Companies that build delivery and survey aircraft want a bare heavy-lift folding hexacopter: six rotors, a frame, landing gear and a battery bay. They add their own cargo hook and tune their own flight settings. Their crews carry loads to hillsides and work sites, arrive by van, and must unfold the aircraft, load it and fly without a toolbox. The work is done outdoors, in rain too, on rough ground. Today they fix up farm sprayers, whose tanks fill the place where a load should hang.

Buyers already own the battery packs and hook plates, so those interfaces are fixed. We are a small shop that cuts sheet and tube, mills and turns. We have no composite laminating, and our tooling money covers a few small, simple moulds.

| Need | Target or limit |
|---|---|
| Yearly volume | 150 |
| Payload, slung underneath | 20 kg |
| Wheelbase, motor to opposite motor | 2 m |
| Mass ready to fly, no cargo | at most 45 kg |
| Peak thrust | at least twice the loaded weight |
| Power in loaded hover | 7.5 kW |
| Loaded hover time | at least 15 min |
| Folded | inside a 1.4 m circle, 0.9 m high |
| Cargo room below | 400 mm wide, 350 mm high |
| Each arm's lock | no tools, at most 30 N, cannot open by one knock |
| Hard landing, fully loaded | 3 times its weight |
| Broken signal wire | stops one motor at most |
| Weather | rain |
| Battery packs | 51.8 V, 32 Ah, 8 kg; 105 × 206 × 176 mm; changed without tools |
| Hook plate | four M6 screws, 312 × 160 mm |
| Build cost, without packs and flight electronics | at most 5,000 dollars |

# The design

**What the air and the ground ask**

At the mass limit the loaded aircraft weighs 65 kg × 9.81 = 638 N. Twice that, over six rotors, is 213 N each. I design every drive and arm for 220 N. My design mass is 44 kg: 43 for the parts with both packs, and about 1 for the cables. Loaded hover then needs 64 × 9.81 / 6 = 105 N a rotor. A hard landing puts 3 × 638 / 4 = 478 N on each of four legs.

**Large rotors on a fixed wheelbase**

1. *Rotors in two planes.* On a 2 m wheelbase, neighbouring motors stand 1000 mm apart. Rotors of 914 mm would fit in one plane, but hover power goes with one over the diameter: 1016 / 914 means 11% more. I take 1016 mm rotors, which overlap by 16 mm, and hang every other pod upside down. The blade planes are then 181 mm apart. Each motor turns the same way about its own base, so upright and inverted rotors counter-rotate with identical motors.

2. *Direct drive.* Hover draws 29 A × 51.8 V = 1.5 kW an arm. If 80% reaches the shaft at about 2340 r/min, the torque is 4.9 N·m. A 20 mm stator, rated at 4.5, would fall short, so I take one of 25 mm: 4.5 × 25 / 20 = 5.6 N·m. At the 65 kg limit that leaves no margin if 90% reaches the shaft: 4.9 × 65 / 64 × 0.9 / 0.8 = 5.6. At full thrust the 4.9 grows with thrust to 10.3 N·m, and the phase plugs' 120 A allow 11.4. At 90% it would be 10.3 × 0.9 / 0.8 = 11.6, which holds the thrust to 216 N. A reducer would add wear and mass for nothing. Two 6002 bearings carry the shaft, held both ways by a lip and a circlip because inverted pods reverse the thrust.

3. *Folding blades.* Each 97 g blade pulls about 0.097 × 0.2 × 356² = 2.5 kN at 3400 r/min, with its centre of mass taken at 200 mm. An 8 mm shoulder bolt, held in the hub below and in a cap above, puts that in double shear. We buy the carbon blades in matched pairs.

4. *Two packs.* One pack would lighten the loaded aircraft to 56 kg and the draw to about 142 A, but 80% of 32 Ah then lasts 11 minutes. Three packs make 52 kg without cargo, over the limit. Two give 64 × 0.8 / 174 A = 18 minutes.

**Arms that thrust holds shut**

5. *Fold downwards.* With a sideways fold, much of the thrust's bending would pass through the hinge lugs. I put the pivot 30 mm under the tube's axis, so thrust presses the joint faces together above it: 220 N × 535 mm = 118 N·m.

6. *Where to fold.* A joint at the hub's edge would leave over 800 mm hanging from a pivot 695 mm above the ground. At 465 mm from the centre, the folded pod clears the ground by about 90 mm, and the propellers stay inside a 1.20 m circle.

7. *The lock.* A screwed collar can be left half tight. I use a lever and a sprung link whose outer pin goes 9 mm past centre. Its disc springs push with 750 N, 59.5 mm above the pivot: 45 N·m, against about 14 from the arm's own weight and three times that, 42, in a hard landing. 540 N would hold only 32. In pairs the discs would bend 0.22 of their 0.25 mm at this force, so I nest them in threes, which bend 0.17 at most. Opening takes 750 × 2.6 / 92 = 21 N at the lever's tip, or about 26 N with friction, and a thumb must first push a separate catch. Shutting peaks before the centre at about 650 × 3.4 / 92 = 24 N, or 28 N with friction. The pivot nut is set to 9 N·m of drag, so a released arm sinks instead of dropping: over the quarter turn the drag takes 9 × 1.57 = 14 J, about what the arm's weight gives.

8. *Tubes.* A 40 × 1.5 mm 6061-T6 tube sees 220 × 816 = 180 N·m at the hub's edge, or 107 MPa, well under its yield of about 270. Carbon would save about 0.9 kg over all twelve tubes, less than 2% of the loaded mass. The cost limit decides for aluminium.

**A hub that opens without letting go of the arms**

9. Two 2.5 mm 7075 plates, 52 mm apart, clamp each arm between milled saddles. The flight electronics ride on a separate cover over an opening in the upper plate, so they lift out while the arms stay bolted. A vacuum-formed dome on a foam gasket keeps rain off.

**Room for a load, and packs above it**

10. Four 25 × 1.5 mm legs lean out 19° to a 710 mm track. In the hard landing a leg bends by 478 N × 138 mm = 66 N·m at the cross tube: 107 MPa. The tray lies on the cross tubes and leaves 403 mm below the lowest screw head. At 350 mm height the legs stand 455 mm apart.

11. The packs stand on acetal runners in a sheet box with a drop-down door. At a friction of 0.25, 8 kg slides with 20 N. One turn button locks the door.

**Power, signals and rain**

12. Each arm has its own 100 A fuse, two 10 AWG leads and its own throttle line, with a CAN bus as a second way. The loss of a single supply lead to the flight controller would stop all six motors, so it has two: one from the power module and one from a separate 5 V converter, each into an input of its own. Cables run inside the tubes, twisted for slack, and end in a sealed plug at the pod. The motor controller is potted in a finned case behind the motor. A groove under the motor base drains the bearing well of an inverted pod, so one base serves both ways up.

**How the pieces are made**

- Plates, walls, tray, box, door and propeller cap: laser cut, and bent where needed. None of these needs a form tool.
- Tubes: sawn and drilled in jigs.
- Sleeves, saddles, pod mounts, controller cases, levers and propeller hubs: milled.
- Motor bases, bells, shafts, spacers, links and leg sockets: turned, most then milled.
- Pod covers and skid tees: moulded in glass-filled nylon. At 600 to 900 a year they repay small moulds, and their walls and bores have draft.
- Cross tees: nylon powder printing, because their three bores lean against each other and would need a costly mould.
- Skid caps and cable clamps: EPDM, moulded and cut.
- Bought: stators, magnet rings, bearings, blades, connectors, flight modules, packs and fasteners.

**Order of assembly and service**

1. Fit leg sockets, posts, battery sockets and distribution board to the lower plate.
2. Join each pair of sleeves with pivot, link and lever, and fit the inner tube. Lay the six short arms in their saddles and close the hub.
3. Stand the hub on its legs, cross tubes and skids.
4. Fit the outer tubes, feed the looms through, plug in the finished pods and clamp them on.
5. Fit the electronics cover, gasket, dome and satellite receiver.
6. Bolt on the tray and box, then fit the propellers and plug in the packs.

A pod comes off by its clamp screws, peg and plug, without soldering.

**Check against the brief**

| Target | Verdict |
|---|---|
| 150 a year | open: four small moulds and a forming tool for the dome, but the skid tee's three side cores aren't simple; unless the tooling money covers them, the tee must be printed like the cross tee |
| Payload 20 kg | met in thrust: hover takes 105 of 220 N a rotor; slung load to be tested |
| Wheelbase 2 m | met: 2 × 1000 mm |
| 45 kg | not shown: 44 kg by calculation, with estimated cables, leaves 1 kg for the battery cover, which has to be drawn; then all is to be weighed |
| Twice the weight | 1320 / 638 = 2.07 by calculation at the mass limit, or 2.03 if 90% reaches the shaft: too close to call until the thrust is measured |
| 7.5 kW hover | missed: 174 A × 51.8 V = 9.0 kW. Larger rotors would need more torque: can the buyer accept this draw? |
| 15 min | 18 by calculation; to be tested |
| Folded size | met: 1.20 m circle with blades along the arms, 0.81 m high |
| Cargo room | met: 455 mm wide at 350 mm height |
| Arm lock | about 26 N to open and 28 N to shut, with friction, to be tested; separate catch |
| Hard landing | to be tested: the leg tubes hold, at 107 of 270 MPa, if all four share the load, but an uneven landing and the plastic tees have still to be calculated; the arm joints aren't shown to stay shut: 3 × 14 = 42 N·m against their springs' 750 × 0.0595 = 45 leaves about 3 N·m, so the arm's true weight and the springs' tolerance must be worked in |
| Signal wire | met for any one wire: six separate lines, though they share one cable inside the hub, and two supply leads to the flight controller |
| Rain | missed at the battery box, which has open air slots and no lid: a cover over top and slots has to be worked out that passes the packs' leads, lets air through and comes off by hand, and tested for the packs' heat. The rest is to be tested |
| Packs | met: two take 210 of the 212 mm between the bumpers, and slide out by hand |
| Hook plate | hole pattern met; screw ends stand about 10 mm below the tray, so four 12 mm spacers for a flat plate come in the box. They serve only if it ends within 10 mm of its holes, fore and aft, where the cross tubes begin: the buyer must give its outline |
| 5,000 dollars | not costed: the parts list has to be priced; aluminium tubes, cut sheet and one pod for both ways up serve it |

Weak spots still open:

- Loaded hover uses much of the motor's continuous torque: 4.9 N·m of 5.6, or 5.5 if 90% of the power reaches the shaft. The motor's temperature must be measured; if it is too high, the stator has to grow again.
- Inverted blades may cone up an estimated 35 mm of the roughly 70 mm under the arm; this is to be tested.
- Nothing on the aircraft ties the folded blades down, so six slip-on holders come in the box, one for each pair.
- There is no common stop wire: stopping all motors takes the pilot's kill switch or pulling both battery plugs. The buyer has yet to say whether that will do.

The model that follows doesn't have the battery cover, blade holders or hook plate spacers yet. I won't release it until they are in, the cover is tested, the open points above are settled, and the buyer has accepted the hover draw or it has come down to 7.5 kW.

design.py (build123d, millimetres) builds the pieces and their assembly, and ends with product, the parts list, where each made piece names the folder of its shop programs. Its other words: bodies: what moves as one, the first standing still; joins: how the copies of a body hold; joints: a tree, each at 0 in the pose drawn; stops: copies that meet at the end of a range; loops: pins that close a linkage; springs: their two ends; cables: drawn only; order: each copy with the way it comes from, and how far; show: about six seconds of the product at work; carries: the load of its use; yearly: how many are made in a year; spec: the ratings, loads, sizes and flows of such a product; drives: what moves each axis; tools: tool points with their payload; balances: it walks, flies, swims or balances. Part 1 of 4:

FILE: design.py
"""Heavy-lift hexacopter: 2 m wheelbase, arms that fold down, rotors in two planes."""
import functools
import math

from build123d import *


# ---- Layout
ARMS = range(6)  # 0 points along +x; the odd arms carry inverted pods
ARM_Z = 725
ROTOR_R = 1000
FOLD_R = 465
PARKED = (20, 3, -26, -8, 7, -3)  # degrees from each arm to its folded blades
TUBE_D, TUBE_WALL = 40, 1.5
SEAT_D = TUBE_D + 0.1
VOLTS, HOVER_AMPS = 51.8, 29  # 14 cells; what each arm draws with the full load
MOTOR_KV, RATED_TORQUE, PEAK_TORQUE = 100, 5.6, 11.4
PHASE_AMPS = round(PEAK_TORQUE * MOTOR_KV * math.pi / 30)  # in the motor's leads at its peak
LEAD_IN, PIN_LEAD, RUBBER_GRIP = 0.5, 0.3, 0.4  # chamfers; what a rubber plug is larger than its tube's bore, a side
CLEAR, M6_WASHER = {3: 3.4, 4: 4.5, 5: 5.5, 6: 6.6}, 1.6
PITCH = {3: 0.5, 4: 0.7, 5: 0.8, 6: 1, 10: 0.75}  # M10 is fine

# ---- Hub, about the arm plane
HUB_R, HUB_FLAT, HUB_CORNER = 184, 35, 6  # to the flat at an arm root, half its width, corner radius
PLATE_T, HUB_HALF = 2.5, 26
DECK_Z = HUB_HALF + PLATE_T
SADDLE_L, SADDLE_W, SADDLE_GAP = 50, 31, 0.3
ROOT_R = HUB_R - SADDLE_L
ROOT_BOLT_X, ROOT_BOLT_Y = (7, 33), 25.5
ROOT_TAPPED = [(ROOT_BOLT_X[0], ROOT_BOLT_Y), (ROOT_BOLT_X[1], -ROOT_BOLT_Y)]
ROOT_CLEAR = [(x, -y) for x, y in ROOT_TAPPED]
ROOT_THREAD, ROOT_PEG_X, ROOT_PEG_HOLE = 14, 7, 6.2  # an M6 peg ties plate, saddle and tube against the thrust's shear
SADDLE_WINDOW = (14, 42, 16, 5.5)  # from, to, half width, corner
SADDLE_WAIST = (13.5, 26.5, 22.5, 5.5)  # from, to, half width left, corner
WALL_R, WALL_T, WALL_HALF = 172, 2, 63
TAB_AT, TAB_W, TAB_PLAY = 38, 20, 0.2
POST_R = 125
HATCH_R, HATCH_CORNER, HATCH_LAP, HATCH_T = 105, 30, 12, 2  # the upper plate's opening, to its flats, and the cover that carries the modules
MODULE_Z = DECK_Z + HATCH_T
WINDOW_R, WINDOW_W = (68, 88), 28  # cable ways in that cover
GASKET_W, GASKET_T, GASKET_SET, STANDOFF_D = 11, 5, 3.5, 4.2  # closed-cell foam, squeezed 30% until the dome meets its standoffs
DOME_T, BRIM_T, DOME_PLAY, DOME_EDGE, DOME_DRAFT = 1.6, 1.3, 0.9, 4, 3  # 2 mm sheet, drawn thin
DOME_RIM_Z, BRIM_Z = 22, DECK_Z + GASKET_SET + BRIM_T
DOME_SCREW_R = (178, 169.5)  # over the arms and between them
CROWN = [(0, 34, 138, 46), (40, 35, 134, 44), (80, 38, 120, 38), (120, 44, 97, 26), (148, 49, 80, 12), (167, 52, 72, -3)]  # y, half widths of spine and foot, height
CROWN_RIDGES = [(0, 1), (0.12, 0.8), (0.33, 0.95), (0.7, 0.62), (1, 0)]  # share of the flank's width, share of the height
MAST_AT, MAST_H, MAST_D = (-115, -118), 25, 11
MAST_BORE, MAST_END_D, MAST_FLAT, MAST_STUD, MAST_SPIGOT = 6.5, 10, 4.5, 7, 8  # a flat on each end keeps the compass facing forward
MAST_HOLE, MAST_FOOT_D, MAST_FOOT_H = MAST_D + 1, 14, 3
PUCK_D, PUCK_H, PUCK_SCREW_Z, PUCK_SCREW_L, PUCK_PLUG_D = 50, 13, 4.5, 20, 6  # its set screw and plug
LAMP_D = 5
PDB_R, PDB_T, PDB_POST_R, PDB_POST_H = 68, 2, 64, 8
PDB_Z, BOARD_HOLE = PDB_POST_H - HUB_HALF, 3.2
PDB_OUTLET_R, PDB_SIGNAL = 50, (57, 19)
PDB_AUX, PDB_BACKUP, PDB_BUS, PDB_THROTTLE = (30, 16), (30, -16), (0, 7), (0, 21)  # sockets for the power module, the backup converter, the CAN hub and the flight controller
PDB_PLUS, PDB_MINUS, PDB_LEAD_HOLE = (8, -21), (21, -9), 5.5  # battery leads, each side of the middle
XT90_L, XT90_W, XT90_H, XT90_PITCH, XT90_HOLE = 24, 21, 10, 10.9, 3.8  # Amass XT90
INLET_AT, INLET_W, INLET_H, INLET_PITCH = (20, -146), 29, 14, 14
INLET_EAR, INLET_FLANGE = 11.5, 6  # two screws hold each socket by a flange inside the hub
WHIP_AT, WHIP_L = (138, -48), 185
GROMMET_AT, GROMMET_D = (146, -66), 8
MODULES = {"Flight controller": (0, 0, 54, 72, 18), "Radio": (0, 80, 54, 50, 20), "CAN hub": (0, -80, 50, 40, 12), "Power module": (68, 40, 30, 44, 14), "Receiver": (-68, 40, 24, 36, 10), "Backup converter": (68, -40, 24, 36, 12)}  # x, y, sizes

# ---- Fold, about the joint face on the tube's axis; points are (x, z)
SLEEVE_R, SLEEVE_L, COLLAR_L, TUBE_STOP = 22, 57, 22, 6
WAY_D, WAY_EDGE = 35, 1.5  # the cable way, and the chamfer that the loom slides over
# The pivot's nut is set to 9 N m of drag against the outer arm's 14: let go, the arm meets the toes gently, and folded it stays so.
PIVOT, PIVOT_D, PIVOT_L, PIVOT_WASHER = (0, -30), 6, 25, 1.4
BUSH_D, BUSH_L, FLANGE_D, FLANGE_T = 8, 5, 12, 1  # the flanges of two bronze bushes are its friction faces
EAR_Z, EAR_HALF, FORK_HALF, SIDE_PLAY = -37, 6, 13, 0.15
TOE_Z, TOE_H = -40, 3  # the fork's toes end the fold, and bear 150 N on the hanging pod
LEVER_PIN, LINK_PIN, TOGGLE_PIN, PIN_D = (-6, 27.5), (9, 29.5), (62, 27.5), 4
EYE_PLAY, PIN_GRIP = 0.03, 0.02  # reamed: where an m6 pin turns, and where it is pressed in
EYE_D, PIN_SEAT = PIN_D + EYE_PLAY, PIN_D - PIN_GRIP
LUG_R, LUG_HALF, ROOT_FILLET, EAR_ROOT = 4.5, 6, 3.2, -24
LEVER_R, LEVER_HALF, LEVER_END, LEVER_TOP = 4, 10, 86, 33.5
LEVER_OPEN, LEVER_BRIDGE = 55.5, 79  # where its gap narrows, and ends
# The link is a sprung strut, set by two nuts. Shut, it presses the joint faces together with 750 N, 45 N m,
# and 26 N on the lever's tip open it. Its sizes run along it from the link pin
LINK_L = math.dist(LINK_PIN, TOGGLE_PIN)
LINK_T, LINK_R, LINK_NECK, LINK_THREAD, LINK_TIP = 5, 4, 4.8, (9, 23.5), 43
STACK_AT, STACK_D, STACK_GUIDE, STACK_SETS, STACK_FITTED, DISC_T = 24.1, 10, 4.9, 6, 9.67, 0.5  # A10 discs nested in threes, 10.5 high when free
STEM_D, STEM_PLAY, STEM_PIN, STEM_PIN_D, STEM_SLOT = 4, 0.04, 40, 1.5, 2.5  # a cross pin keeps the link's end on the stem
LINK_END_AT, LINK_BODY_END = STACK_AT + STACK_FITTED, 44.5
STRUT_IN, STRUT_OUT, STRUT_GIVE = 0.6, 0.4, 0.18  # its travel each way from shut, for tolerance and wear; what it gives to pass centre
# A sprung catch in the lever's tip hooks under the outer sleeve's keeper, and a thumb must push it before the lever lifts
KEEPER_X, KEEPER_TOP, KEEPER_NOTCH = 70, 26.7, (2, 2.5)  # the outer sleeve ends with it; depth and height of its notch
CATCH_PIN, CATCH_PIN_D, CATCH_R, CATCH_PLAY, CATCH_TOP, CATCH_RANGE = (69.5, 30), 3, 2.9, 0.25, 38, 24
SPRING_SEAT, SPRING_LEAN, SPRING_D, SPRING_WIRE, SPRING_FITTED, SPRING_FREE = (74.3, 25.3), 25, 4, 0.4, 10, 13
CLAMP_AT, CLAMP_Z, PEG_X = (51, -26.3), -31, 48
SLIT_W, SLIT_R, SLIT_END = 1.5, 25, (38, -43)  # width, saw radius, the saw's last centre
FOLD_RANGE, LINK_RANGE = 90, 180.9
LEAD_D, BUS_D, LEAD_Y = 5, 3, 11  # an arm's two supply leads and its signal cable
TWISTS, BRAID_D, BRAID_HALF = ((185, 365), (565, 790)), 13, 80  # from the centre, where they are twisted; the braided sleeve across the fold
POD_PLUG_X, POD_PLUG, POD_PLUG_PITCH = -152, (22, 27, 10.5), 17  # where loom and pod meet, inside the tube; each half's length, width and height
GRIP_X, GRIP_T = POD_PLUG_X - 14, 10  # the rubber clamp round that plug

# ---- Pod, upright, about the crossing of the rotor's and the tube's axes
POD_BACK, POD_TUBE_END, POD_CLAMP_END = -125, -75, -73
MOUNT_R, MOUNT_TOP, MOUNT_LOW, MOUNT_NOSE, MOUNT_DECK, NOSE_CORNER = 23.5, 23, 3, 33, 4, 8
MOUNT_POCKETS, MOUNT_POCKET_HALF, POCKET_R = [(POD_CLAMP_END, -33), (-25, 25)], 20.5, 5.5
TABLE_END, TABLE_HALF, TABLE_T, TABLE_PLAY = -58, 31, 5, 0.7
POD_LUG_END, POD_LUG_HALF, POD_LUG_Z = -103, 8, -33
POD_CLAMP_X, POD_CLAMP_Z, POD_PEG_X = (-119.5, -108.5), -28, -114
POD_SLIT_END = (-68, -43)
PHASE_X, PHASE_PLUG, PHASE_Z, PHASE_PITCH = -39.8, (8.8, 25), (-7, 9), 7.6  # the motor's plug: section, its end and where it meets its socket
WIRE_WINDOW, PHASE_SLOT = (POD_CLAMP_END, -60.5, 20.5), (PHASE_X - 5.2, PHASE_X + 5.2, 13.2)  # from, to, half width
MOTOR_SCREWS = [(sx * 19.5, sy * 15) for sx in (1, -1) for sy in (1, -1)]
COVER_SCREW_X, COVER_THREAD = (-29, 29), (8, 10)  # tapped and drilled depth
COVER_T, COVER_BACK, COVER_PLAY = 2, -101, 0.4
COVER_WAIST, SKIRT_TOP, PAN_FLOOR = (0, 62, 38), (MOUNT_TOP, 56, 35), (-28, 43, 27)  # z, nose radius, half width at the back
SKIRT_OPEN_R, SKIRT_LEDGE, LIP_H = 49, MOUNT_TOP - TABLE_T - COVER_PLAY, 2
NOSE_X, NOSE_HALF, NOSE_H = 63, 21, 15
LENS_HALF, LENS_H, LENS_OUT = 15, 9, 6
LAMP_BACK, LAMP_PLUG_L = NOSE_X - 10, 7
FOOT_X, FOOT_HALF, FOOT_Z = (14, 41), 17, -36
PAN_RIB_Y, PAN_RIB_X, PAN_RIB_H, PAN_VENT_X = 15, (-92, -66, -42, -16, 8), 2, (-79, -54, -4)
CASE_TOP, CASE_WALL, CASE_CEILING, CASE_CORNER = 49, 2.5, 41, 4.5
CASE_SCREWS = [(x, s * (TABLE_HALF - CASE_CORNER)) for x in (POD_BACK + CASE_CORNER, TABLE_END - CASE_CORNER) for s in (1, -1)]
FIN_FLOOR, FIN_GAP, FIN_PITCH, FIN_COUNT = 44, 4, 6, 7
CASE_SEAT, CASE_COUNTERBORE = 44, 6
ESC_X, ESC_HALF, ESC_NOTCH, ESC_T, PAD_T, PAD_HALF = (-121.5, -61.5), 27.5, 6.5, 2, 1.5, 18
ESC_Z, ESC_LEAD_HOLE = CASE_CEILING - 0.8 * PAD_T, 4  # the pad is squeezed 20%
ESC_SCREW_X, ESC_SCREW_Y, ESC_SEAT, ESC_THREAD = (-110.5, -80), 23.6, 3.2, (5.5, 7)  # the front pair stands between the two rows of transistors
ESC_SCREWS = [(x, s * ESC_SCREW_Y) for x in ESC_SCREW_X for s in (1, -1)]
ESC_PITCH, LEAD_ROOM_D, LEAD_ROOM_Z = 11.3, 7, 42.5  # of the half bridges; the room over each heavy lead's joint
ESC_PHASES, ESC_SUPPLY = [(ESC_SCREW_X[1], i * ESC_PITCH) for i in (-1, 0, 1)], [(-72, 21.5), (-72, -21.5)]
ESC_SIGNAL, ESC_LAMP = (-99.2, 25.3), (-88.3, 25.3)
BANK_X, BANK_HALF, BANK_Z = (-119, -86), 20.5, (24, 34.4)  # the bulk capacitors, on their own legs under the board
BANK_LEGS, BANK_LEG_D, BANK_HOLE = [(-88.5, 19.3), (-93.9, 19.3)], 2.2, 2.5

# ---- Motor and propeller, in the pod's frame
PILOT_D, PILOT_BORE, PILOT_H = 30, 30.05, 2
BASE_D, BASE_T, BASE_HUB_D, BASE_TOP, BASE_LIP_D = 106, 2.5, 58, 59, 27
BASE_VENT_R, BASE_VENT_W, BASE_VENT_ARC = 39, 14, 28
BEARING_ID, BEARING_OD, BEARING_W, SPACER_L = 15, 32, 9, 10.5  # 6002 2RS with C3 clearance
SHAFT_D, BEARING_SEAT, SHAFT_SEAT = BEARING_ID - 0.01, BEARING_OD - 0.02, BEARING_ID - 0.05  # g5, so that the bell draws off; N7; the press in the bell
BEARING_Z = (26, 26 + BEARING_W + SPACER_L)
DRAIN_W, DRAIN_Z, DRAIN_ANGLE = 6, BEARING_Z[0] + 0.5, 60  # a groove across the base's foot leads rain from an inverted pod's bearing to two open vents
CLIP_Z, CLIP_T, CLIP_GROOVE_D, CLIP_GROOVE_W = BEARING_Z[1] + BEARING_W, 1.2, 33.7, 1.3  # DIN 472
STATOR_D, STATOR_BORE, STATOR_H, STATOR_Z, SLOTS, POLES = 96, 44, 25, 33, 36, 42
RING_D, RING_H, RING_T, AIR_GAP = 108, 27, 2.5, 0.6
RING_Z = STATOR_Z - (RING_H - STATOR_H) / 2
BELL_D, BELL_RIM, BELL_CEILING, BELL_TOP = 111, 27, CLIP_Z + SPACER_L, 71
BELL_CROWN = [(BELL_D / 2, 64.5), (52, 68), (22, BELL_TOP)]
VENTS, VENT_W, VENT_R, VENT_FLOOR = 12, 16, 45, 61.5
SHAFT_HEAD_D, SHAFT_HEAD_H, SHAFT_END, SHAFT_THREAD = 20, 2.5, BEARING_Z[0] + 0.3, 13
SHAFT_DRILLED = SHAFT_THREAD + 3
HUB_SCREWS = [(sx * 12.5, sy * 8) for sx in (1, -1) for sy in (1, -1)]
BLADE_Y, ROOT_D, ROOT_T, WASHER_T, BOLT_D = 30, 32, 10.7, 1, 8
ROOT_PLAY, ROOT_GROOVE, O_RING = 0.3, 2.9, (15, 4)  # an O-ring of 80 Shore, squeezed 20%, gives the pivot 0.6 N m of drag
PROP_BOSS_D, PROP_BAR, PROP_POST, CAP_T = 42, (BELL_TOP, 84), (18, 13.5), 3
PROP_BORE, PROP_PILOT, CAP_BORE, BLADE_BORE = 16, (SHAFT_HEAD_D + 0.05, SHAFT_HEAD_H + 0.5), BOLT_D + 0.03, BOLT_D + 0.1
BOLT_L = 20  # the blade bolt's shoulder fits in the cap and 4 deep in the hub, so its thread carries no shear
CAP_Z = PROP_BAR[1] + ROOT_PLAY + ROOT_T + 2 * WASHER_T
BLADE_Z, BOLT_Z = CAP_Z - WASHER_T - ROOT_T / 2, CAP_Z + CAP_T - BOLT_L
BLADE_TOE, BLADE_RANGE = 1, 194  # the folded blades lean together by this; each swings on until its shank meets the hub
# A 40 x 13 inch rotor: neighbouring discs just overlap, so they run in two planes. Rows: x, chord, thickness, pitch, rise, share of the chord ahead.
# The blades are bought: moulded carbon laminate on a foam core, in pairs that are matched to 0.2 g.
BLADE = [(9, 24, 9, 0, 0, 0.5), (25, 27, 8.5, 0, 0, 0.5), (45, 33, 7.5, 7, 0.5, 0.47), (80, 49, 6.6, 15, 1.5, 0.42), (125, 60, 6.4, 17, 2, 0.4), (180, 60, 5.8, 14, 1.5, 0.4),
         (240, 56, 5, 11, 0, 0.4), (300, 51, 4.3, 9, -3, 0.4), (360, 45, 3.6, 8, -7, 0.4), (420, 38, 2.9, 7, -12, 0.39), (458, 31, 2.3, 6, -17, 0.34), (478, 18, 1.7, 6, -20, 0.15)]
BLADE_EDGE, CAMBER = 0.9, 0.04

# ---- Landing gear; leg fittings have z along the leg
TRACK, LEG_Y, LEG_LEAN, SKID_L = 710, 100, 19, 790
LEG_D, SKID_D, CROSS_D, BRACE_D, GEAR_WALL, CROSS_WALL = 25, 30, 20, 16, 1.5, 2
TEE_WALL, TEE_PLAY, PRINT_PLAY, DRAFT = 3, 0.25, 0.3, 0.5
BOSS_D, BOSS_H = 9, 1  # flat seats for the tees' bolts and nuts
LEG_R, EYE_R = LEG_D / 2 + TEE_WALL, BRACE_D / 2 + TEE_WALL
SKID_Z, CROSS_Z = SKID_D / 2 + TEE_WALL, 420
LEG_SPAN = (ARM_Z - DECK_Z - SKID_Z) / math.cos(math.radians(LEG_LEAN))
CROSS_UP = (CROSS_Z - SKID_Z) / math.cos(math.radians(LEG_LEAN))
LEG_TOP_X, CROSS_X = (TRACK / 2 - up * math.sin(math.radians(LEG_LEAN)) for up in (LEG_SPAN, CROSS_UP))
LEVEL = Rot(0, LEG_LEAN, 0)  # the level frame, as a leg fitting sees it
SOCKET_D, SOCKET_L, SOCKET_COLLAR_D, SOCKET_COLLAR, SOCKET_BOLT = 2 * (LEG_R + BOSS_H), 55, 44, 12, 36
SOCKET_SCREWS, SOCKET_THREAD = [(-15, 0), (3, 17.5), (3, -17.5)], 9
SOCKET_DRILLED, SOCKET_WAY = SOCKET_THREAD + 2.1, 18
SKID_TEE_HALF, SKID_TEE_H, SKID_TEE_BOLT = 25, 56, 40
CROSS_COLLAR, CROSS_SOCKET, CROSS_BOLT, EYE_AT, EYE_HALF = (-22, 34), (19.5, 46), 22, (-32, 20.5), 11
CAP_L, CAP_PLUG = 6, 16
ANTENNA_UP, ANTENNA_D, ANTENNA_L = 555, 12, 70

# ---- Tray and battery box; z from the tray's top
TRAY_X, TRAY_Y, TRAY_T = 168, 120, 2.5
TRAY_Z = CROSS_Z + CROSS_D / 2 + TRAY_T
CARGO_AT, TRAY_SCREW_X = (156, 80), 137  # a sling bolts on beside the cross tubes, clear of the packs
BOX_X, BOX_IN, BOX_Y, BOX_H, BOX_T, BEND_R, BOX_FOOT_X = 125, 109, 110, 180, 1.5, 1.5, 146
SLOT_X, SLOT_L, SLOT_W, SLOT_Z, SLOT_PITCH, SLOT_ROWS = (43, 74), 24, 7, 42, 17.5, 8
FINGER_D, FINGER_Z = 22, 102
RIVET_D, BOX_RIVET_X, BOX_RIVET_Z = 3, 119, (20, 95, 168)
HINGE_X, HINGE_W, HINGE_T, HINGE_LEAF, HINGE_HOLE, KNUCKLE_R = 52, 34, 1.2, 26, (10, 21), 2.5
FRONT_Y, DOOR_HALF = BOX_Y + BOX_T, 116  # the door shuts on the sides' flanges
HINGE_AXIS, DOOR_GAP, DOOR_RANGE = (-FRONT_Y - KNUCKLE_R, KNUCKLE_R), 6, 124
DOUBLER, DOUBLER_RIVETS = (14, 122, 176), [(0, 139), (0, 162)]  # riveted behind the door, where the button bears on it: half width, from, to
STRAP_HALF, STRAP_T, STRAP_Z, STRAP_LIP = 33, 2.5, BOX_H + 2.5, (55, 23, 10)
WING_Y, WING_LOW, WING_RIVET_Y, WING_RIVET_Z = (10, 67), 163, (18.5, 58.5), 171  # the strap's wings, riveted to the sides
LATCH_Z, LATCH_REACH, LATCH_T = STRAP_Z + 15, 25, 3
PACK, PACK_X, PACK_LEAD_X = (105, 206, 176), 53, 70
PACK_GRIP, PACK_AIR = (36, 100, 140, 24), (2, 20)  # a handle in each end: half width, from, to, depth; the inner face is sunk so deep, between two bands
RUNNER_X, RUNNER_W, RUNNER_HALF, RUNNER_T, RUNNER_SCREW_Y = (20, 86), 14, 106, 5, 70  # acetal: 20 N slide a pack
PACK_PAD, PACK_PAD_T = (28, 25, 75), 10  # foam on door and back keeps the packs from sliding: half width, from, to
BUMPER, BUMPER_T = (26, 25, 162), 3  # foam on the sides keeps the packs off the rivets


# ---- Drawing aids
def polar(r, degrees, across=0):
    c, s = math.cos(math.radians(degrees)), math.sin(math.radians(degrees))
    return (r * c - across * s, r * s + across * c)


def flat(edges):
    face = Face(Wire(edges))
    return face if face.normal_at().Z > 0 else -face


def outline(*corners):
    """A polygon through (x, y) or (x, y, corner radius)."""
    points, turns, edges = [Vector(c[:2]) for c in corners], [], []
    for i, p in enumerate(points):
        a, b = (points[i - 1] - p).normalized(), (points[(i + 1) % len(points)] - p).normalized()
        r, half = sum(corners[i][2:]), math.radians(a.get_angle(b)) / 2
        turns.append((p + a * r / math.tan(half), p + (a + b).normalized() * (r / math.sin(half) - r), p + b * r / math.tan(half)) if r else (p, p, p))
    for turn, after in zip(turns, turns[1:] + turns[:1]):
        if turn[0] != turn[2]:
            edges.append(Edge.make_three_point_arc(*turn))
        if (turn[2] - after[0]).length > 1e-5:
            edges.append(Edge.make_line(turn[2], after[0]))
    return flat(edges)


def both_sides(*half):
    """An outline that is mirrored about the x axis."""
    return outline(*half, *[(x, -y, *r) for x, y, *r in half[::-1]])


def belt(*wheels):
    """The outline stretched round circles (x, y, radius), listed anticlockwise."""
    pairs, edges = list(zip(wheels, wheels[1:] + wheels[:1])), []
    out = [math.degrees(math.atan2(b[1] - a[1], b[0] - a[0]) - math.acos((a[2] - b[2]) / math.dist(a[:2], b[:2]))) for a, b in pairs]
    rim = lambda wheel, angle: Vector(wheel[:2]) + Vector(polar(wheel[2], angle))
    for i, (a, b) in enumerate(pairs):
        if a[2]:
            edges.append(Edge.make_three_point_arc(rim(a, out[i - 1]), rim(a, out[i - 1] + (out[i] - out[i - 1]) % 360 / 2), rim(a, out[i])))
        edges.append(Edge.make_line(rim(a, out[i]), rim(b, out[i])))
    return flat(edges)


def panel(x0, x1, y0, y1, r=0):
    return outline((x0, y0, r), (x1, y0, r), (x1, y1, r), (x0, y1, r))


def prism(face, start, end, plane=Plane.XY, mode=Mode.ADD):
    """Extrudes a flat outline from start to end along the plane's normal."""
    extrude(plane.offset(start) * face, amount=end - start, dir=plane.z_dir, mode=mode)


def turned(*profile, at=Location(), mode=Mode.ADD):
    """Revolves (radius, z) corners about z."""
    add(at * Solid.revolve(Plane.XZ * outline(*profile), 360, Axis.Z), mode=mode)


def holes(points, way, d, depth, lead=0):
    """Holes that start at the points and run along way, with a lead-in chamfer."""
    mouth = [(d / 2 + lead, 0), (d / 2, lead)] if lead else [(d / 2, 0)]
    cutter = Solid.revolve(Plane.XZ * outline((0, 0), *mouth, (d / 2, depth), (0, depth)), 360, Axis.Z)
    add([Plane(p, z_dir=way) * cutter for p in points], mode=Mode.SUBTRACT)


def tapped(points, way, m, depth, drilled):
    holes(points, way, m, depth)
    holes(points, way, round(m - PITCH[m], 1), drilled)


def circles(points, d):
    with Locations(*points):
        Circle(d / 2, mode=Mode.SUBTRACT)


def at_z(points, z):
    return [(x, y, z) for x, y in points]


def mirrored(point):
    return [(s * point[0], point[1]) for s in (1, -1)]


def tube(d, wall, length):
    turned((d / 2 - wall, 0), (d / 2, 0), (d / 2, length), (d / 2 - wall, length))


X, Y, Z = Vector(1, 0, 0), Vector(0, 1, 0), Vector(0, 0, 1)
CUT, KEEP = Mode.SUBTRACT, Mode.INTERSECT
SIDES = range(30, 360, 60)
POSTS, PDB_POSTS = ([polar(r, a) for a in SIDES] for r in (POST_R, PDB_POST_R))
DOME_SCREWS = [polar(DOME_SCREW_R[i % 2], 30 * i) for i in range(12)]
ROOT_PEGS = [polar(ROOT_R + ROOT_PEG_X, 60 * k) for k in range(6)]
ROOT_SCREWS = [[polar(ROOT_R + x, 60 * k, y) for k in range(6) for x, y in pair] for pair in (ROOT_CLEAR, ROOT_TAPPED)]  # from below, from above
INLET_SCREWS = [(x, y + s * INLET_EAR) for x, y in mirrored(INLET_AT) for s in (1, -1)]
LEG_SCREWS = [(sx * (LEG_TOP_X + x), sx * (sy * LEG_Y + y)) for sx in (1, -1) for sy in (1, -1) for x, y in SOCKET_SCREWS]


# ---- Hub
def hub_outline(grow=0):
    flat_half = HUB_FLAT + grow * math.tan(math.radians(15))
    return outline(*[(*polar(HUB_R + grow, 60 * k, s * flat_half), max(HUB_CORNER + grow, 2)) for k in range(6) for s in (-1, 1)])


def hexagon(to_flat, corner):
    """With a flat toward each arm."""
    return outline(*[(*polar(to_flat / math.cos(math.radians(30)), a), corner) for a in SIDES])


def mast_end(play=0):
    """The mast's ends in plan, with their flat toward the front."""
    r = MAST_END_D / 2 + play
    return Face(Wire.make_circle(r)) & panel(-2 * r, 2 * r, -MAST_FLAT - play, 2 * r)


def hub_plate():
    """What both plates share: the outline, the walls' slots, and the holes for posts and pegs."""
    with BuildSketch() as plate:
        add(hub_outline())
        with PolarLocations(WALL_R + WALL_T / 2, 6, 30), Locations((0, TAB_AT), (0, -TAB_AT)):
            Rectangle(WALL_T + TAB_PLAY, TAB_W + 2 * TAB_PLAY, mode=CUT)
        circles(POSTS, CLEAR[3])
        circles(ROOT_PEGS, ROOT_PEG_HOLE)
    return plate.sketch


def make_lower_plate():
    with BuildPart() as part:
        with BuildSketch():
            add(hub_plate())
            circles(ROOT_SCREWS[0] + LEG_SCREWS, CLEAR[4])
            circles(PDB_POSTS + INLET_SCREWS, CLEAR[3])
            circles(mirrored(WHIP_AT), CLEAR[5])
            circles(mirrored(GROMMET_AT), GROMMET_D)
            with Locations(*mirrored(INLET_AT)):
                RectangleRounded(INLET_W + 0.2, INLET_H + 0.2, 3, mode=CUT)
        extrude(amount=PLATE_T)
    return part.part


def make_upper_plate():
    with BuildPart() as part:
        with BuildSketch():
            add(hub_plate())
            add(hexagon(HATCH_R, HATCH_CORNER), mode=CUT)
            circles(ROOT_SCREWS[1], CLEAR[4])
            add(Pos(MAST_AT) * mast_end(0.1), mode=CUT)
        extrude(amount=PLATE_T)
        holes(at_z(DOME_SCREWS, 0), Z, STANDOFF_D, PLATE_T)
    return part.part


def make_deck_cover():
    """It lifts off by the posts' six screws, and the arms stay bolted between the plates."""
    with BuildPart() as part:
        with BuildSketch():
            add(hexagon(HATCH_R + HATCH_LAP, 8))
            circles(POSTS, CLEAR[3])
            with PolarLocations(sum(WINDOW_R) / 2, 6):
                SlotCenterToCenter(WINDOW_R[1] - WINDOW_R[0], WINDOW_W, mode=CUT)
        extrude(amount=HATCH_T)
    return part.part


def make_side_wall(lamp=False):
    with BuildPart() as part:
        with BuildSketch():
            Rectangle(2 * WALL_HALF, 2 * HUB_HALF - TAB_PLAY)
            with Locations((TAB_AT, 0), (-TAB_AT, 0)):
                Rectangle(TAB_W, 2 * DECK_Z - TAB_PLAY)
            if lamp:
                circles([(0, 0)], LAMP_D + 0.1)
        extrude(amount=WALL_T)
    return part.part


def make_front_wall():
    return make_side_wall(lamp=True)


def saddle_section():
    with BuildSketch() as section:
        add(panel(-SADDLE_W, SADDLE_W, -HUB_HALF, -SADDLE_GAP, 0.5))
        Circle(SEAT_D / 2, mode=CUT)
    return section.sketch.face()


def saddle_window():
    x0, x1, half, r = SADDLE_WINDOW
    return panel(x0, x1, -half, half, r)


def saddle_waist(s):
    x0, x1, waist, r = SADDLE_WAIST
    return panel(x0, x1, s * waist, s * (SADDLE_W + r + 1), r)


def make_root_saddle():
    """Two of these, face to face, clamp an arm between the plates."""
    with BuildPart() as part:
        prism(saddle_section(), 0, SADDLE_L, Plane.YZ)
        for opening in (saddle_window(), saddle_waist(1), saddle_waist(-1)):
            prism(opening, -HUB_HALF, 0, mode=CUT)
        holes(at_z(ROOT_CLEAR, 0), -Z, CLEAR[4], HUB_HALF)
        tapped(at_z(ROOT_TAPPED, 0), -Z, 4, ROOT_THREAD, HUB_HALF)
        holes([(ROOT_PEG_X, 0, 0)], -Z, 6, HUB_HALF)
    return part.part


def make_gasket():
    """Its lobes close round the standoffs and the mast."""
    with BuildPart() as part:
        with BuildSketch():
            add(hub_outline())
            add(hub_outline(-GASKET_W), mode=CUT)
            with Locations(*DOME_SCREWS[1::2]):
                Circle(7)
            with Locations(MAST_AT):
                Circle(MAST_HOLE)
            circles(DOME_SCREWS, STANDOFF_D)
            circles([MAST_AT], MAST_FOOT_D)
        extrude(amount=GASKET_T)
    return part.part


def crown_section(y, spine, foot, height):
    """Across the dome: a spine, a groove and a shoulder each side, with blended creases."""
    sunk = 4
    half = [(spine + u * (foot - spine), (height + sunk) * v - sunk) for u, v in CROWN_RIDGES]
    p = [Vector(x, y, z) for x, z in [*[(-x, z) for x, z in half[::-1]], (0, (height + sunk) * 1.06 - sunk), *half]]
    toward = lambda a, b: a + (b - a) * 0.3
    edges, last = [], p[0]
    for before, corner, after in zip(p, p[1:], p[2:]):
        edges += [Edge.make_line(last, toward(corner, before)), Edge.make_bezier(toward(corner, before), corner, last := toward(corner, after))]
    return Wire([*edges, Edge.make_line(last, p[-1]), Edge.make_line(p[-1], p[0])])


def dome_body(inside=False, foot=DOME_RIM_Z):
    """The dome as a solid: its outside, or the tool that it is drawn over."""
    grow, top = DOME_PLAY + DOME_T * (not inside), BRIM_Z - BRIM_T * inside
    lean = lambda z: grow - (z - DOME_RIM_Z) * math.tan(math.radians(DOME_DRAFT))
    flank = DOME_T / 4 * inside  # keeps the wall even on the slopes
    rows = [(s * y * (1 - flank / CROWN[-1][0]), spine - flank, foot - flank, height) for s, half in ((-1, CROWN[:0:-1]), (1, CROWN)) for y, spine, foot, height in half]
    with BuildPart() as part:
        loft([Pos(0, 0, z) * hub_outline(lean(z)) for z in (foot, top)], ruled=True)
        fillet(part.edges().group_by(Axis.Z)[-1], DOME_EDGE - DOME_T * inside)
        add(Pos(0, 0, BRIM_Z - DOME_T * inside) * Solid.make_loft([crown_section(*row) for row in rows]))
    return part.part


def make_dome():
    with BuildPart() as part:
        add(dome_body())
        add(dome_body(inside=True), mode=CUT)
        holes(at_z(DOME_SCREWS, BRIM_Z + 1), -Z, CLEAR[3], 4)
        holes(at_z([MAST_AT], BRIM_Z + 1), -Z, MAST_HOLE, 4)
    return part.part


MAST_TOP, SPIGOT_R = MAST_H + MAST_SPIGOT, MAST_END_D / 2 - 0.02
MAST = [(MAST_BORE / 2, -MAST_STUD), (MAST_END_D / 2 - LEAD_IN, -MAST_STUD), (MAST_END_D / 2, LEAD_IN - MAST_STUD), (MAST_END_D / 2, 0), (MAST_FOOT_D / 2, 0), (MAST_FOOT_D / 2, MAST_FOOT_H),
        (MAST_D / 2, MAST_FOOT_H), (MAST_D / 2, MAST_H), (SPIGOT_R, MAST_H), (SPIGOT_R, MAST_TOP - LEAD_IN), (SPIGOT_R - LEAD_IN, MAST_TOP), (MAST_BORE / 2, MAST_TOP)]


def make_mast():
    with BuildPart() as part:
        turned(*MAST)
        for ends in ((-MAST_STUD, 0), (MAST_H, MAST_TOP)):
            prism(panel(-MAST_D, MAST_D, -MAST_D, -MAST_FLAT), *ends, mode=CUT)
    return part.part


def make_distribution_board():
    with BuildPart() as part:
        with BuildSketch():
            add(hexagon(PDB_R, 12))
            circles(PDB_POSTS, BOARD_HOLE)
            circles(mirrored(PDB_PLUS) + mirrored(PDB_MINUS), PDB_LEAD_HOLE)
            circles([polar(PDB_OUTLET_R, 60 * k, s * XT90_PITCH / 2) for k in range(6) for s in (1, -1)], XT90_HOLE)
        extrude(amount=PDB_T)
    return part.part


# ---- Arm and fold
INNER_TUBE_L = FOLD_R - TUBE_STOP - ROOT_R
OUTER_TUBE_L = ROTOR_R + POD_TUBE_END - FOLD_R - TUBE_STOP
INNER_PEG, OUTER_PEGS = FOLD_R - PEG_X - ROOT_R, (PEG_X - TUBE_STOP, OUTER_TUBE_L - POD_TUBE_END + POD_PEG_X)
PEG_HOLE = 3.3


def make_inner_tube():
    with BuildPart() as part:
        tube(TUBE_D, TUBE_WALL, INNER_TUBE_L)
        holes([(0, TUBE_D, INNER_PEG)], -Y, PEG_HOLE, 2 * TUBE_D)
        holes([(TUBE_D, 0, ROOT_PEG_X)], -X, ROOT_PEG_HOLE, 2 * TUBE_D)
    return part.part


def make_outer_tube():
    with BuildPart() as part:
        tube(TUBE_D, TUBE_WALL, OUTER_TUBE_L)
        holes([(0, TUBE_D, z) for z in OUTER_PEGS], -Y, PEG_HOLE, 2 * TUBE_D)
    return part.part


def plug_section(w, h, grow=0):
    """Keyed by its two square corners."""
    x, y = w / 2 + grow, h / 2 + grow
    return outline((-x, -y, 1), (x, -y, 0.8 * y), (x, y, 0.8 * y), (-x, y, 1))


def make_cable_clamp():
    """Stretched over the pod's plug and pushed into the outer tube with it: it shuts the tube, and takes the fold's pull."""
    with BuildPart() as part:
        with BuildSketch():
            Circle(TUBE_D / 2 - TUBE_WALL + RUBBER_GRIP)
            add(plug_section(*POD_PLUG[1:], -0.2), mode=CUT)
        extrude(amount=GRIP_T)
    return part.part


def sleeve_length(s):
    return KEEPER_X if s > 0 else SLEEVE_L


def collar_section(s):
    barrel, top = (0, 0, SLEEVE_R), (LINK_PIN if s > 0 else LEVER_PIN)[1] + LUG_R
    return belt((FORK_HALF, TOE_Z, 0), barrel, (LUG_HALF, top, 0), (-LUG_HALF, top, 0), barrel, (-FORK_HALF, TOE_Z, 0))


def barrel_section(s):
    barrel = (0, 0, SLEEVE_R)
    keeper = [(LINK_T / 2, KEEPER_TOP, 0), (-LINK_T / 2, KEEPER_TOP, 0), barrel] if s > 0 else []
    return belt((LUG_HALF, CLAMP_Z, 0), barrel, *keeper, (-LUG_HALF, CLAMP_Z, 0))


def sleeve_side(s):
    """Side view of the outer (s = 1) or inner (s = -1) sleeve: ear and clamp lug below, latch lug and keeper above."""
    pin_x, pin_z = (abs(v) for v in (LINK_PIN if s > 0 else LEVER_PIN))
    toe = SLEEVE_R + PIVOT[1]  # where the outer collar's underside comes to, a quarter turn down
    ear = [(-6.5, EAR_Z, 5), (7, EAR_Z, 6)] if s > 0 else [(toe, TOE_Z + TOE_H), (toe, TOE_Z), (7, TOE_Z, 6)]
    bed, post = TOGGLE_PIN[1] - LINK_R, TOGGLE_PIN[0] + LINK_R + 0.5  # the link's end lies on the bed, 9 mm past centre
    end = [(SLEEVE_L, -SLEEVE_R, ROOT_FILLET), (KEEPER_X, -SLEEVE_R), (KEEPER_X, KEEPER_TOP - 1), (KEEPER_X - 1, KEEPER_TOP), (post, KEEPER_TOP), (post, bed, ROOT_FILLET),
           (SLEEVE_L + 2, bed), (SLEEVE_L - 1, SLEEVE_R, ROOT_FILLET)] if s > 0 else [(SLEEVE_L, SLEEVE_R)]
    corners = [(0, SLEEVE_R), (0, EAR_ROOT), (-6.5, EAR_ROOT, 2.5), *ear, (COLLAR_L - 2, -SLEEVE_R, ROOT_FILLET), (CLAMP_AT[0] - 8, -SLEEVE_R, ROOT_FILLET), (CLAMP_AT[0] - 4.5, CLAMP_Z, 4),
               (SLEEVE_L, CLAMP_Z, 4), *end, (pin_x + LUG_R, SLEEVE_R, ROOT_FILLET), (pin_x + LUG_R, pin_z + LUG_R, 4), (pin_x - LUG_R + 0.5, pin_z + LUG_R, 4)]
    return outline(*[(s * x, *rest) for x, *rest in corners])


def saw_cut(end, far):
    """What a slitting saw takes as it runs in along x from far to end."""
    return belt((*end, SLIT_R), (far, end[1], SLIT_R))


def pin_hole(point, d, half, lead=PIN_LEAD):
    """Across a lug or fork of that half width, with a lead-in on each side."""
    for way in (Y, -Y):
        holes([Vector(point[0], 0, point[1]) - way * half], way, d, half, lead)


def sleeve(s):
    length, far = sleeve_length(s), KEEPER_X + 10
    with BuildPart() as part:
        prism(collar_section(s), -s * 10, s * COLLAR_L, Plane.YZ)
        prism(barrel_section(s), s * COLLAR_L, s * length, Plane.YZ)
        prism(sleeve_side(s), -30, 30, Plane.XZ, KEEP)
        for side in (1, -1):  # flanks of the lugs and the keeper
            prism(panel(-far, far, SLEEVE_R, 40), side * LUG_HALF, side * 30, Plane.XZ, CUT)
            prism(panel(COLLAR_L, far, SLEEVE_R, 40), side * LINK_T / 2, side * 30, Plane.XZ, CUT)
            prism(panel(*((-far, far) if s > 0 else (-far, -COLLAR_L - 10)), TOE_Z - 1, -SLEEVE_R), side * EAR_HALF, side * 30, Plane.XZ, CUT)
            prism(panel(-far, far, TOE_Z - 1, -SLEEVE_R), side * FORK_HALF, side * 30, Plane.XZ, CUT)
        if s > 0:
            prism(panel(-20, 20, SLEEVE_R, 40), -LINK_T / 2 - SIDE_PLAY, LINK_T / 2 + SIDE_PLAY, Plane.XZ, CUT)
            prism(panel(KEEPER_X - KEEPER_NOTCH[0], far, SLEEVE_R, SLEEVE_R + KEEPER_NOTCH[1]), -LUG_HALF, LUG_HALF, Plane.XZ, CUT)
        else:
            prism(panel(-COLLAR_L - 1, COLLAR_L, TOE_Z - 1, -SLEEVE_R), -EAR_HALF - FLANGE_T, EAR_HALF + FLANGE_T, Plane.XZ, CUT)
        holes([(s * length, 0, 0)], -s * X, SEAT_D, length - TUBE_STOP, LEAD_IN)
        holes([(0, 0, 0)], s * X, WAY_D, length, WAY_EDGE)
        prism(saw_cut((s * SLIT_END[0], SLIT_END[1]), s * 100), -SLIT_W / 2, SLIT_W / 2, Plane.XZ, CUT)
        pin_hole(PIVOT, *((BUSH_D, EAR_HALF) if s > 0 else (PIVOT_D, FORK_HALF)))
        pin_hole(*((LINK_PIN, PIN_SEAT) if s > 0 else (LEVER_PIN, EYE_D)), LUG_HALF)
        holes([(s * CLAMP_AT[0], 0, CLAMP_AT[1])], Y, CLEAR[4], 10)
        holes([(s * CLAMP_AT[0], 0, CLAMP_AT[1])], -Y, 4, 10)
        holes([(s * PEG_X, 30, 0)], -Y, PEG_HOLE, 60)
    return part.part


def make_inner_sleeve():
    return sleeve(-1)


def make_outer_sleeve():
    return sleeve(1)


SPRING_FOOT, SPRING_WAY, SPRING_HOLE = Vector(SPRING_SEAT[0], 0, SPRING_SEAT[1]), X.rotate(Axis.Y, -SPRING_LEAN), SPRING_D + 0.3


def lever_side():
    nose, low, top = LEVER_PIN[0] - LEVER_R, LEVER_PIN[1] - LEVER_R, LEVER_PIN[1] + LEVER_R
    return outline((nose, low, LEVER_R), (LEVER_BRIDGE + 1, low, 6), (LEVER_END, low + 3, 1), (LEVER_END, LEVER_TOP, 1.5), (TOGGLE_PIN[0], LEVER_TOP), (LEVER_PIN[0], top), (nose, top, LEVER_R))


def lever_gap():
    wide, narrow = LUG_HALF + SIDE_PLAY, LINK_T / 2 + SIDE_PLAY
    return both_sides((-20, wide), (LEVER_OPEN, wide, 2.2), (LEVER_OPEN, narrow, 1), (LEVER_BRIDGE, narrow, 2.2))


LEVER_SEATS = [(LEVER_PIN, PIN_SEAT), (TOGGLE_PIN, PIN_SEAT), (CATCH_PIN, CATCH_PIN_D - PIN_GRIP)]


def make_lever():
    with BuildPart() as part:
        prism(lever_side(), -LEVER_HALF, LEVER_HALF, Plane.XZ)
        prism(lever_gap(), 0, 40, mode=CUT)
        for seat in LEVER_SEATS:
            pin_hole(*seat, LEVER_HALF)
        holes([SPRING_FOOT], SPRING_WAY, SPRING_HOLE, SPRING_FITTED)
    return part.part


LINK_STEP, STEM_R = LINK_END_AT - STRUT_IN, (STEM_D - STEM_PLAY) / 2
LINK = [(0, LINK_TIP), (STEM_R - PIN_LEAD, LINK_TIP), (STEM_R, LINK_TIP - PIN_LEAD), (STEM_R, LINK_STEP), (STACK_GUIDE / 2, LINK_STEP), (STACK_GUIDE / 2, LINK_THREAD[1]), (3, LINK_THREAD[1] - LEAD_IN),
        (3, LINK_THREAD[0]), (LINK_NECK / 2, LINK_THREAD[0]), (LINK_NECK / 2, LINK_R + 1), (LINK_R, LINK_R + 1), (LINK_R, -LINK_R, LINK_R - 1), (0, -LINK_R)]
LINK_END = [(0, LINK_L + LINK_R), (LINK_R, LINK_L + LINK_R, LINK_R - 0.5), (LINK_R, LINK_BODY_END), (STACK_D / 2, LINK_BODY_END), (STACK_D / 2, LINK_END_AT), (0, LINK_END_AT)]
STEM_BORE_L, STEM_SLOT_AT = LINK_TIP - LINK_END_AT + 2, STEM_PIN + (STEM_SLOT - STEM_PIN_D) / 2 - STRUT_OUT


def eye(at, start, end):
    """Two flats on a turned head, from start to end along z, and the pin's hole across them."""
    for s in (1, -1):
        prism(panel(-STACK_D, STACK_D, s * LINK_T / 2, s * STACK_D), start, end, mode=CUT)
    pin_hole((0, at), EYE_D, LINK_T / 2)


def make_link():
    """Along z from its eye: neck, M6 for the nuts, the discs' guide, and the stem that the link's end slides on."""
    with BuildPart() as part:
        turned(*LINK)
        eye(0, -LINK_R, LINK_R + 1)
        holes([(0, STEM_D, STEM_PIN)], -Y, STEM_PIN_D, 2 * STEM_D)
    return part.part


def make_link_end():
    with BuildPart() as part:
        turned(*LINK_END)
        eye(LINK_L, LINK_BODY_END, LINK_L + LINK_R)
        holes([(0, 0, LINK_END_AT)], Z, STEM_D, STEM_BORE_L)
        holes([(0, STACK_D, STEM_SLOT_AT)], -Y, STEM_SLOT, 2 * STACK_D)
    return part.part


def make_catch():
    """Flat, in the side view's coordinates: claw and its ramp, the spring's seat, the tail that rests on the lever, and the thumb piece."""
    (x, z), tip, back, claw = CATCH_PIN, KEEPER_X - KEEPER_NOTCH[0] + CATCH_PLAY, KEEPER_X + CATCH_PLAY, SLEEVE_R + KEEPER_NOTCH[1] - CATCH_PLAY
    low, seat = SLEEVE_R + CATCH_PLAY, [tuple(Vector(SPRING_SEAT) + Vector(polar(0, SPRING_LEAN, s * 2.5)))[:2] for s in (-1, 1)]
    tail = LEVER_BRIDGE + 2
    with BuildPart() as part:
        with BuildSketch():
            add(outline((x - CATCH_R, z - CATCH_R, CATCH_R), (back, z - CATCH_R), (back, claw), (tip, claw), (tip, claw - 0.4), (back, low), (seat[0][0] - 0.5, low), *seat, (seat[1][0], LEVER_TOP),
                        (tail, LEVER_TOP), (tail, LEVER_TOP + 2, 1), (x + 4, LEVER_TOP + 2, 1), (x + 3.5, CATCH_TOP, 1), (x, CATCH_TOP, 1), (x - CATCH_R, z + 2, CATCH_R)))
            circles([CATCH_PIN], CATCH_PIN_D + EYE_PLAY)
        extrude(amount=LINK_T)
    return part.part


def make_catch_spring():
    with BuildPart() as part:
        tube(SPRING_D, SPRING_WIRE, SPRING_FITTED)
    return part.part


# ---- Pod
def clamp_section(grow=0):
    r = MOUNT_R + grow
    with BuildSketch() as section:
        add(belt((POD_LUG_HALF, POD_LUG_Z, grow), (0, 0, r), (-POD_LUG_HALF, POD_LUG_Z, grow)))
        add(panel(-r, r, 0, MOUNT_TOP))
        add(panel(-r, r, MOUNT_TOP, 40), mode=CUT)
    return section.sketch.face()


def table_outline(grow=0):
    return panel(POD_BACK - grow, TABLE_END + grow, -TABLE_HALF - grow, TABLE_HALF + grow, CASE_CORNER + grow)


def pod_lug():
    return panel(POD_BACK, POD_LUG_END, -POD_LUG_HALF, POD_LUG_HALF)


def mount_beam():
    return both_sides((POD_CLAMP_END, MOUNT_R), (MOUNT_NOSE, MOUNT_R, NOSE_CORNER))

def mount_deck():
    """The beam's top, with the table that the controller stands on."""
    return both_sides((POD_BACK, TABLE_HALF, CASE_CORNER), (TABLE_END, TABLE_HALF, CASE_CORNER), (TABLE_END, MOUNT_R, 1.5), (MOUNT_NOSE, MOUNT_R, NOSE_CORNER))


def mount_pockets():
    return [panel(x0, x1, -MOUNT_POCKET_HALF, MOUNT_POCKET_HALF, POCKET_R) for x0, x1 in MOUNT_POCKETS]


def mount_windows():
    return [panel(x0, x1, -half, half, r) for (x0, x1, half), r in ((WIRE_WINDOW, POCKET_R), (PHASE_SLOT, 3.5))]


def make_pod_mount():
    with BuildPart() as part:
        prism(clamp_section(), POD_BACK, POD_CLAMP_END, Plane.YZ)
        prism(table_outline(1) - pod_lug(), POD_LUG_Z, -MOUNT_R, mode=CUT)
        prism(mount_beam(), MOUNT_LOW, MOUNT_TOP)
        prism(mount_deck(), MOUNT_TOP - TABLE_T, MOUNT_TOP)
        for pocket in mount_pockets():
            prism(pocket, MOUNT_LOW, MOUNT_TOP - MOUNT_DECK, mode=CUT)
        for window in mount_windows():
            prism(window, MOUNT_TOP - MOUNT_DECK, MOUNT_TOP, mode=CUT)
        holes([(POD_BACK, 0, 0)], X, SEAT_D, POD_TUBE_END - POD_BACK, LEAD_IN)
        holes([(POD_BACK, 0, 0)], X, WAY_D, POD_CLAMP_END - POD_BACK + 1)
        prism(saw_cut(POD_SLIT_END, -200), -SLIT_W / 2, SLIT_W / 2, Plane.XZ, CUT)
        holes([(x, 0, POD_CLAMP_Z) for x in POD_CLAMP_X], Y, CLEAR[4], 10)
        holes([(x, 0, POD_CLAMP_Z) for x in POD_CLAMP_X], -Y, 4, 10)
        holes([(POD_PEG_X, 30, 0)], -Y, 3, 30)
        holes([(0, 0, MOUNT_TOP)], -Z, PILOT_BORE, MOUNT_DECK, LEAD_IN)
        holes(at_z(MOTOR_SCREWS, MOUNT_TOP), -Z, CLEAR[4], MOUNT_DECK)
        holes(at_z(CASE_SCREWS, MOUNT_TOP), -Z, 3, TABLE_T)
        tapped([(x, 0, MOUNT_LOW) for x in COVER_SCREW_X], Z, 3, *COVER_THREAD)
    return part.part


def cover_plan(row, z, wall=0):
    """The covers' plan at height z, on the slope from the waist to that row, wall inside it."""
    share = z / row[0]
    r, half = (a + (b - a) * share - wall * math.hypot(1, (b - a) / row[0]) for a, b in zip(COVER_WAIST[1:], row[1:]))
    corner = 5 - wall
    back = COVER_BACK + wall + corner + abs(z) * math.tan(math.radians(1.5))
    return Pos(0, 0, z) * belt((0, 0, r), (back, half - corner, corner), (back, corner - half, corner))


def frustum(x0, x1, half, r, z0, z1, draft):
    lean = abs(z1 - z0) * math.tan(math.radians(draft))
    loft([Pos(0, 0, z0) * panel(x0, x1, -half, half, r), Pos(0, 0, z1) * panel(x0 + lean, x1 - lean, lean - half, half - lean, r)], ruled=True)


def cover_body(row, wall=0):
    """The skirt or the pan as a solid; with wall, the room inside it."""
    way = math.copysign(1, row[0])
    with BuildPart() as part:
        loft([cover_plan(row, z, wall) for z in (0, row[0] - way * wall)], ruled=True)
        frustum(30, NOSE_X - wall, NOSE_HALF - wall, 5 - wall, 0, way * (NOSE_H - wall), 2)
        if way < 0:
            frustum(FOOT_X[0] - 2 + wall, FOOT_X[1] - wall, FOOT_HALF + 2 - wall, 7 - wall, row[0] + 3, FOOT_Z + wall, 12)
    return part.part


def lens_window():
    return outline((-LENS_HALF - 0.3, 0), (-LENS_HALF, -LENS_H, 3), (LENS_HALF, -LENS_H, 3), (LENS_HALF + 0.3, 0), (LENS_HALF, LENS_H, 3), (-LENS_HALF, LENS_H, 3))


def make_pod_skirt():
    with BuildPart() as part:
        add(cover_body(SKIRT_TOP))
        add(cover_body(SKIRT_TOP, COVER_T), mode=CUT)
        holes([(0, 0, MOUNT_TOP)], -Z, 2 * SKIRT_OPEN_R, COVER_T + 1)
        prism(table_outline(TABLE_PLAY), SKIRT_LEDGE, MOUNT_TOP, mode=CUT)
        prism(tube_notch(1), POD_BACK, 0, Plane.YZ, CUT)
        prism(lens_window(), NOSE_X - 5, NOSE_X + 1, Plane.YZ, CUT)
    return part.part


def pan_well(x, floor, wall=0):
    """A deep well that one of the pan's screws sits in; with wall, its outside."""
    top, low = MOUNT_LOW - COVER_T + wall, floor + wall / 2
    return Pos(x, 0, 0) * Solid.revolve(Plane.XZ * outline((0, low), (4.4 + wall * 0.9, low), (3.6 + wall * 0.9, top), (0, top)), 360, Axis.Z)


PAN_WELLS = list(zip(COVER_SCREW_X, (PAN_FLOOR[0], FOOT_Z)))


def tube_notch(way):
    """Where the mount's clamp passes the back of the skirt (1) or the pan (-1)."""
    half = MOUNT_R + COVER_PLAY
    side = [(half + 0.4, 0), (half, MOUNT_TOP)] if way > 0 else [(half, 0), (half - 0.3, -14, 10), (14, -half, 4)]
    return outline(*side, *[(-y, *rest) for y, *rest in side[::-1]])


def make_pod_pan():
    floor, root = PAN_FLOOR[0], -9
    with BuildPart() as lip:  # it stands inside the skirt
        loft([cover_plan(PAN_FLOOR, z, COVER_T / 2) for z in (root, 0)], ruled=True)
        loft([cover_plan(SKIRT_TOP, z, COVER_T + 0.25) for z in (0, LIP_H)], ruled=True)
        loft([Pos(0, 0, z) * cover_plan(SKIRT_TOP, 0, COVER_T + inset) for z, inset in ((root, 2.2), (LIP_H, 2))], ruled=True, mode=CUT)
        prism(panel(COVER_BACK + 12, 48, -80, 80), root, LIP_H, mode=KEEP)
    with BuildPart() as part:
        add(cover_body(PAN_FLOOR))
        add(cover_body(PAN_FLOOR, COVER_T), mode=CUT)
        add(lip.part)
        add([pan_well(*well, COVER_T) for well in PAN_WELLS])
        with BuildSketch(Plane.XY.offset(floor)):
            add(panel(PAN_RIB_X[0] - 0.7, PAN_RIB_X[-1] + 0.7, -PAN_RIB_Y - 0.7, PAN_RIB_Y + 0.7, 3))
            for x0, x1 in zip(PAN_RIB_X, PAN_RIB_X[1:]):
                add(panel(x0 + 0.7, x1 - 0.7, 0.7 - PAN_RIB_Y, PAN_RIB_Y - 0.7, 1.6), mode=CUT)
        extrude(amount=-PAN_RIB_H)
        add([pan_well(*well) for well in PAN_WELLS], mode=CUT)
        holes([(x, 0, MOUNT_LOW) for x in COVER_SCREW_X], -Z, CLEAR[3], 3)
        with BuildSketch(Plane.XY.offset(floor)):
            with Locations(*[(x + dx, 0) for x in PAN_VENT_X for dx in (-4, 4)]):
                SlotOverall(20, 3.5, rotation=90)
        extrude(amount=COVER_T, mode=CUT)
        prism(tube_notch(-1), POD_BACK, COVER_BACK + 4, Plane.YZ, CUT)
        prism(lens_window(), NOSE_X - 5, NOSE_X + 1, Plane.YZ, CUT)
    return part.part


def notched(x0, x1, half, notch, r_out, r_in):
    """A rectangle with a square notch at each corner, for the case's screw columns."""
    return both_sides((x0, half - notch, r_out), (x0 + notch, half - notch, r_in), (x0 + notch, half, r_out), (x1 - notch, half, r_out), (x1 - notch, half - notch, r_in), (x1, half - notch, r_out))


def case_room():
    return notched(POD_BACK + CASE_WALL, TABLE_END - CASE_WALL, TABLE_HALF - CASE_WALL, 6, 3.2, 2.5)


def pad_bed():
    """All of the room but the four seats that the board's screws stand on."""
    x0, x1, half, (rear, front) = POD_BACK + CASE_WALL, TABLE_END - CASE_WALL, TABLE_HALF - CASE_WALL, ESC_SCREW_X
    inner, r = ESC_SCREW_Y - ESC_SEAT, 3.2
    return both_sides((x0, inner, r), (rear + ESC_SEAT, inner, 3), (rear + ESC_SEAT, half, r), (front - ESC_SEAT, half, r), (front - ESC_SEAT, inner, 3), (front + ESC_SEAT, inner, 3),
                      (front + ESC_SEAT, half, r), (x1 - 6, half, r), (x1 - 6, half - 6, 2.5), (x1, half - 6, r))


def pigtail_room():
    """Over the joints of the thin leads and the bank's legs, beside the pad."""
    return panel(ESC_SCREW_X[0] + ESC_SEAT, ESC_SCREW_X[1] - ESC_SEAT, PAD_HALF, TABLE_HALF - CASE_WALL, 3.2)


FIN_Y = [(i - (FIN_COUNT - 1) / 2) * FIN_PITCH for i in range(FIN_COUNT)]


def make_controller_case():
    with BuildPart() as part:
        prism(table_outline(), MOUNT_TOP, CASE_TOP)
        prism(case_room(), MOUNT_TOP, ESC_Z, mode=CUT)
        prism(pad_bed(), ESC_Z, CASE_CEILING, mode=CUT)
        prism(pigtail_room(), CASE_CEILING, LEAD_ROOM_Z, mode=CUT)
        holes(at_z(ESC_PHASES + ESC_SUPPLY, CASE_CEILING), Z, LEAD_ROOM_D, LEAD_ROOM_Z - CASE_CEILING)
        for y in FIN_Y:
            prism(panel(POD_BACK, TABLE_END, y - FIN_GAP / 2, y + FIN_GAP / 2), FIN_FLOOR, CASE_TOP, mode=CUT)
        holes(at_z(CASE_SCREWS, CASE_TOP), -Z, CLEAR[3], CASE_TOP - MOUNT_TOP)
        holes(at_z(CASE_SCREWS, CASE_TOP), -Z, CASE_COUNTERBORE, CASE_TOP - CASE_SEAT)
        tapped(at_z(ESC_SCREWS, ESC_Z), Z, 3, *ESC_THREAD)
    return part.part


def esc_outline():
    return notched(*ESC_X, ESC_HALF, ESC_NOTCH, 2.5, 3.5)


def make_controller_board():
    """Seen from its parts' side, which faces the mount."""
    with BuildPart() as part:
        with BuildSketch():
            add(esc_outline())
            circles(ESC_SCREWS, BOARD_HOLE)
            circles(ESC_PHASES + ESC_SUPPLY, ESC_LEAD_HOLE)
            circles([(x, -y) for x, y in BANK_LEGS], BANK_HOLE)
        extrude(amount=ESC_T)
    return part.part
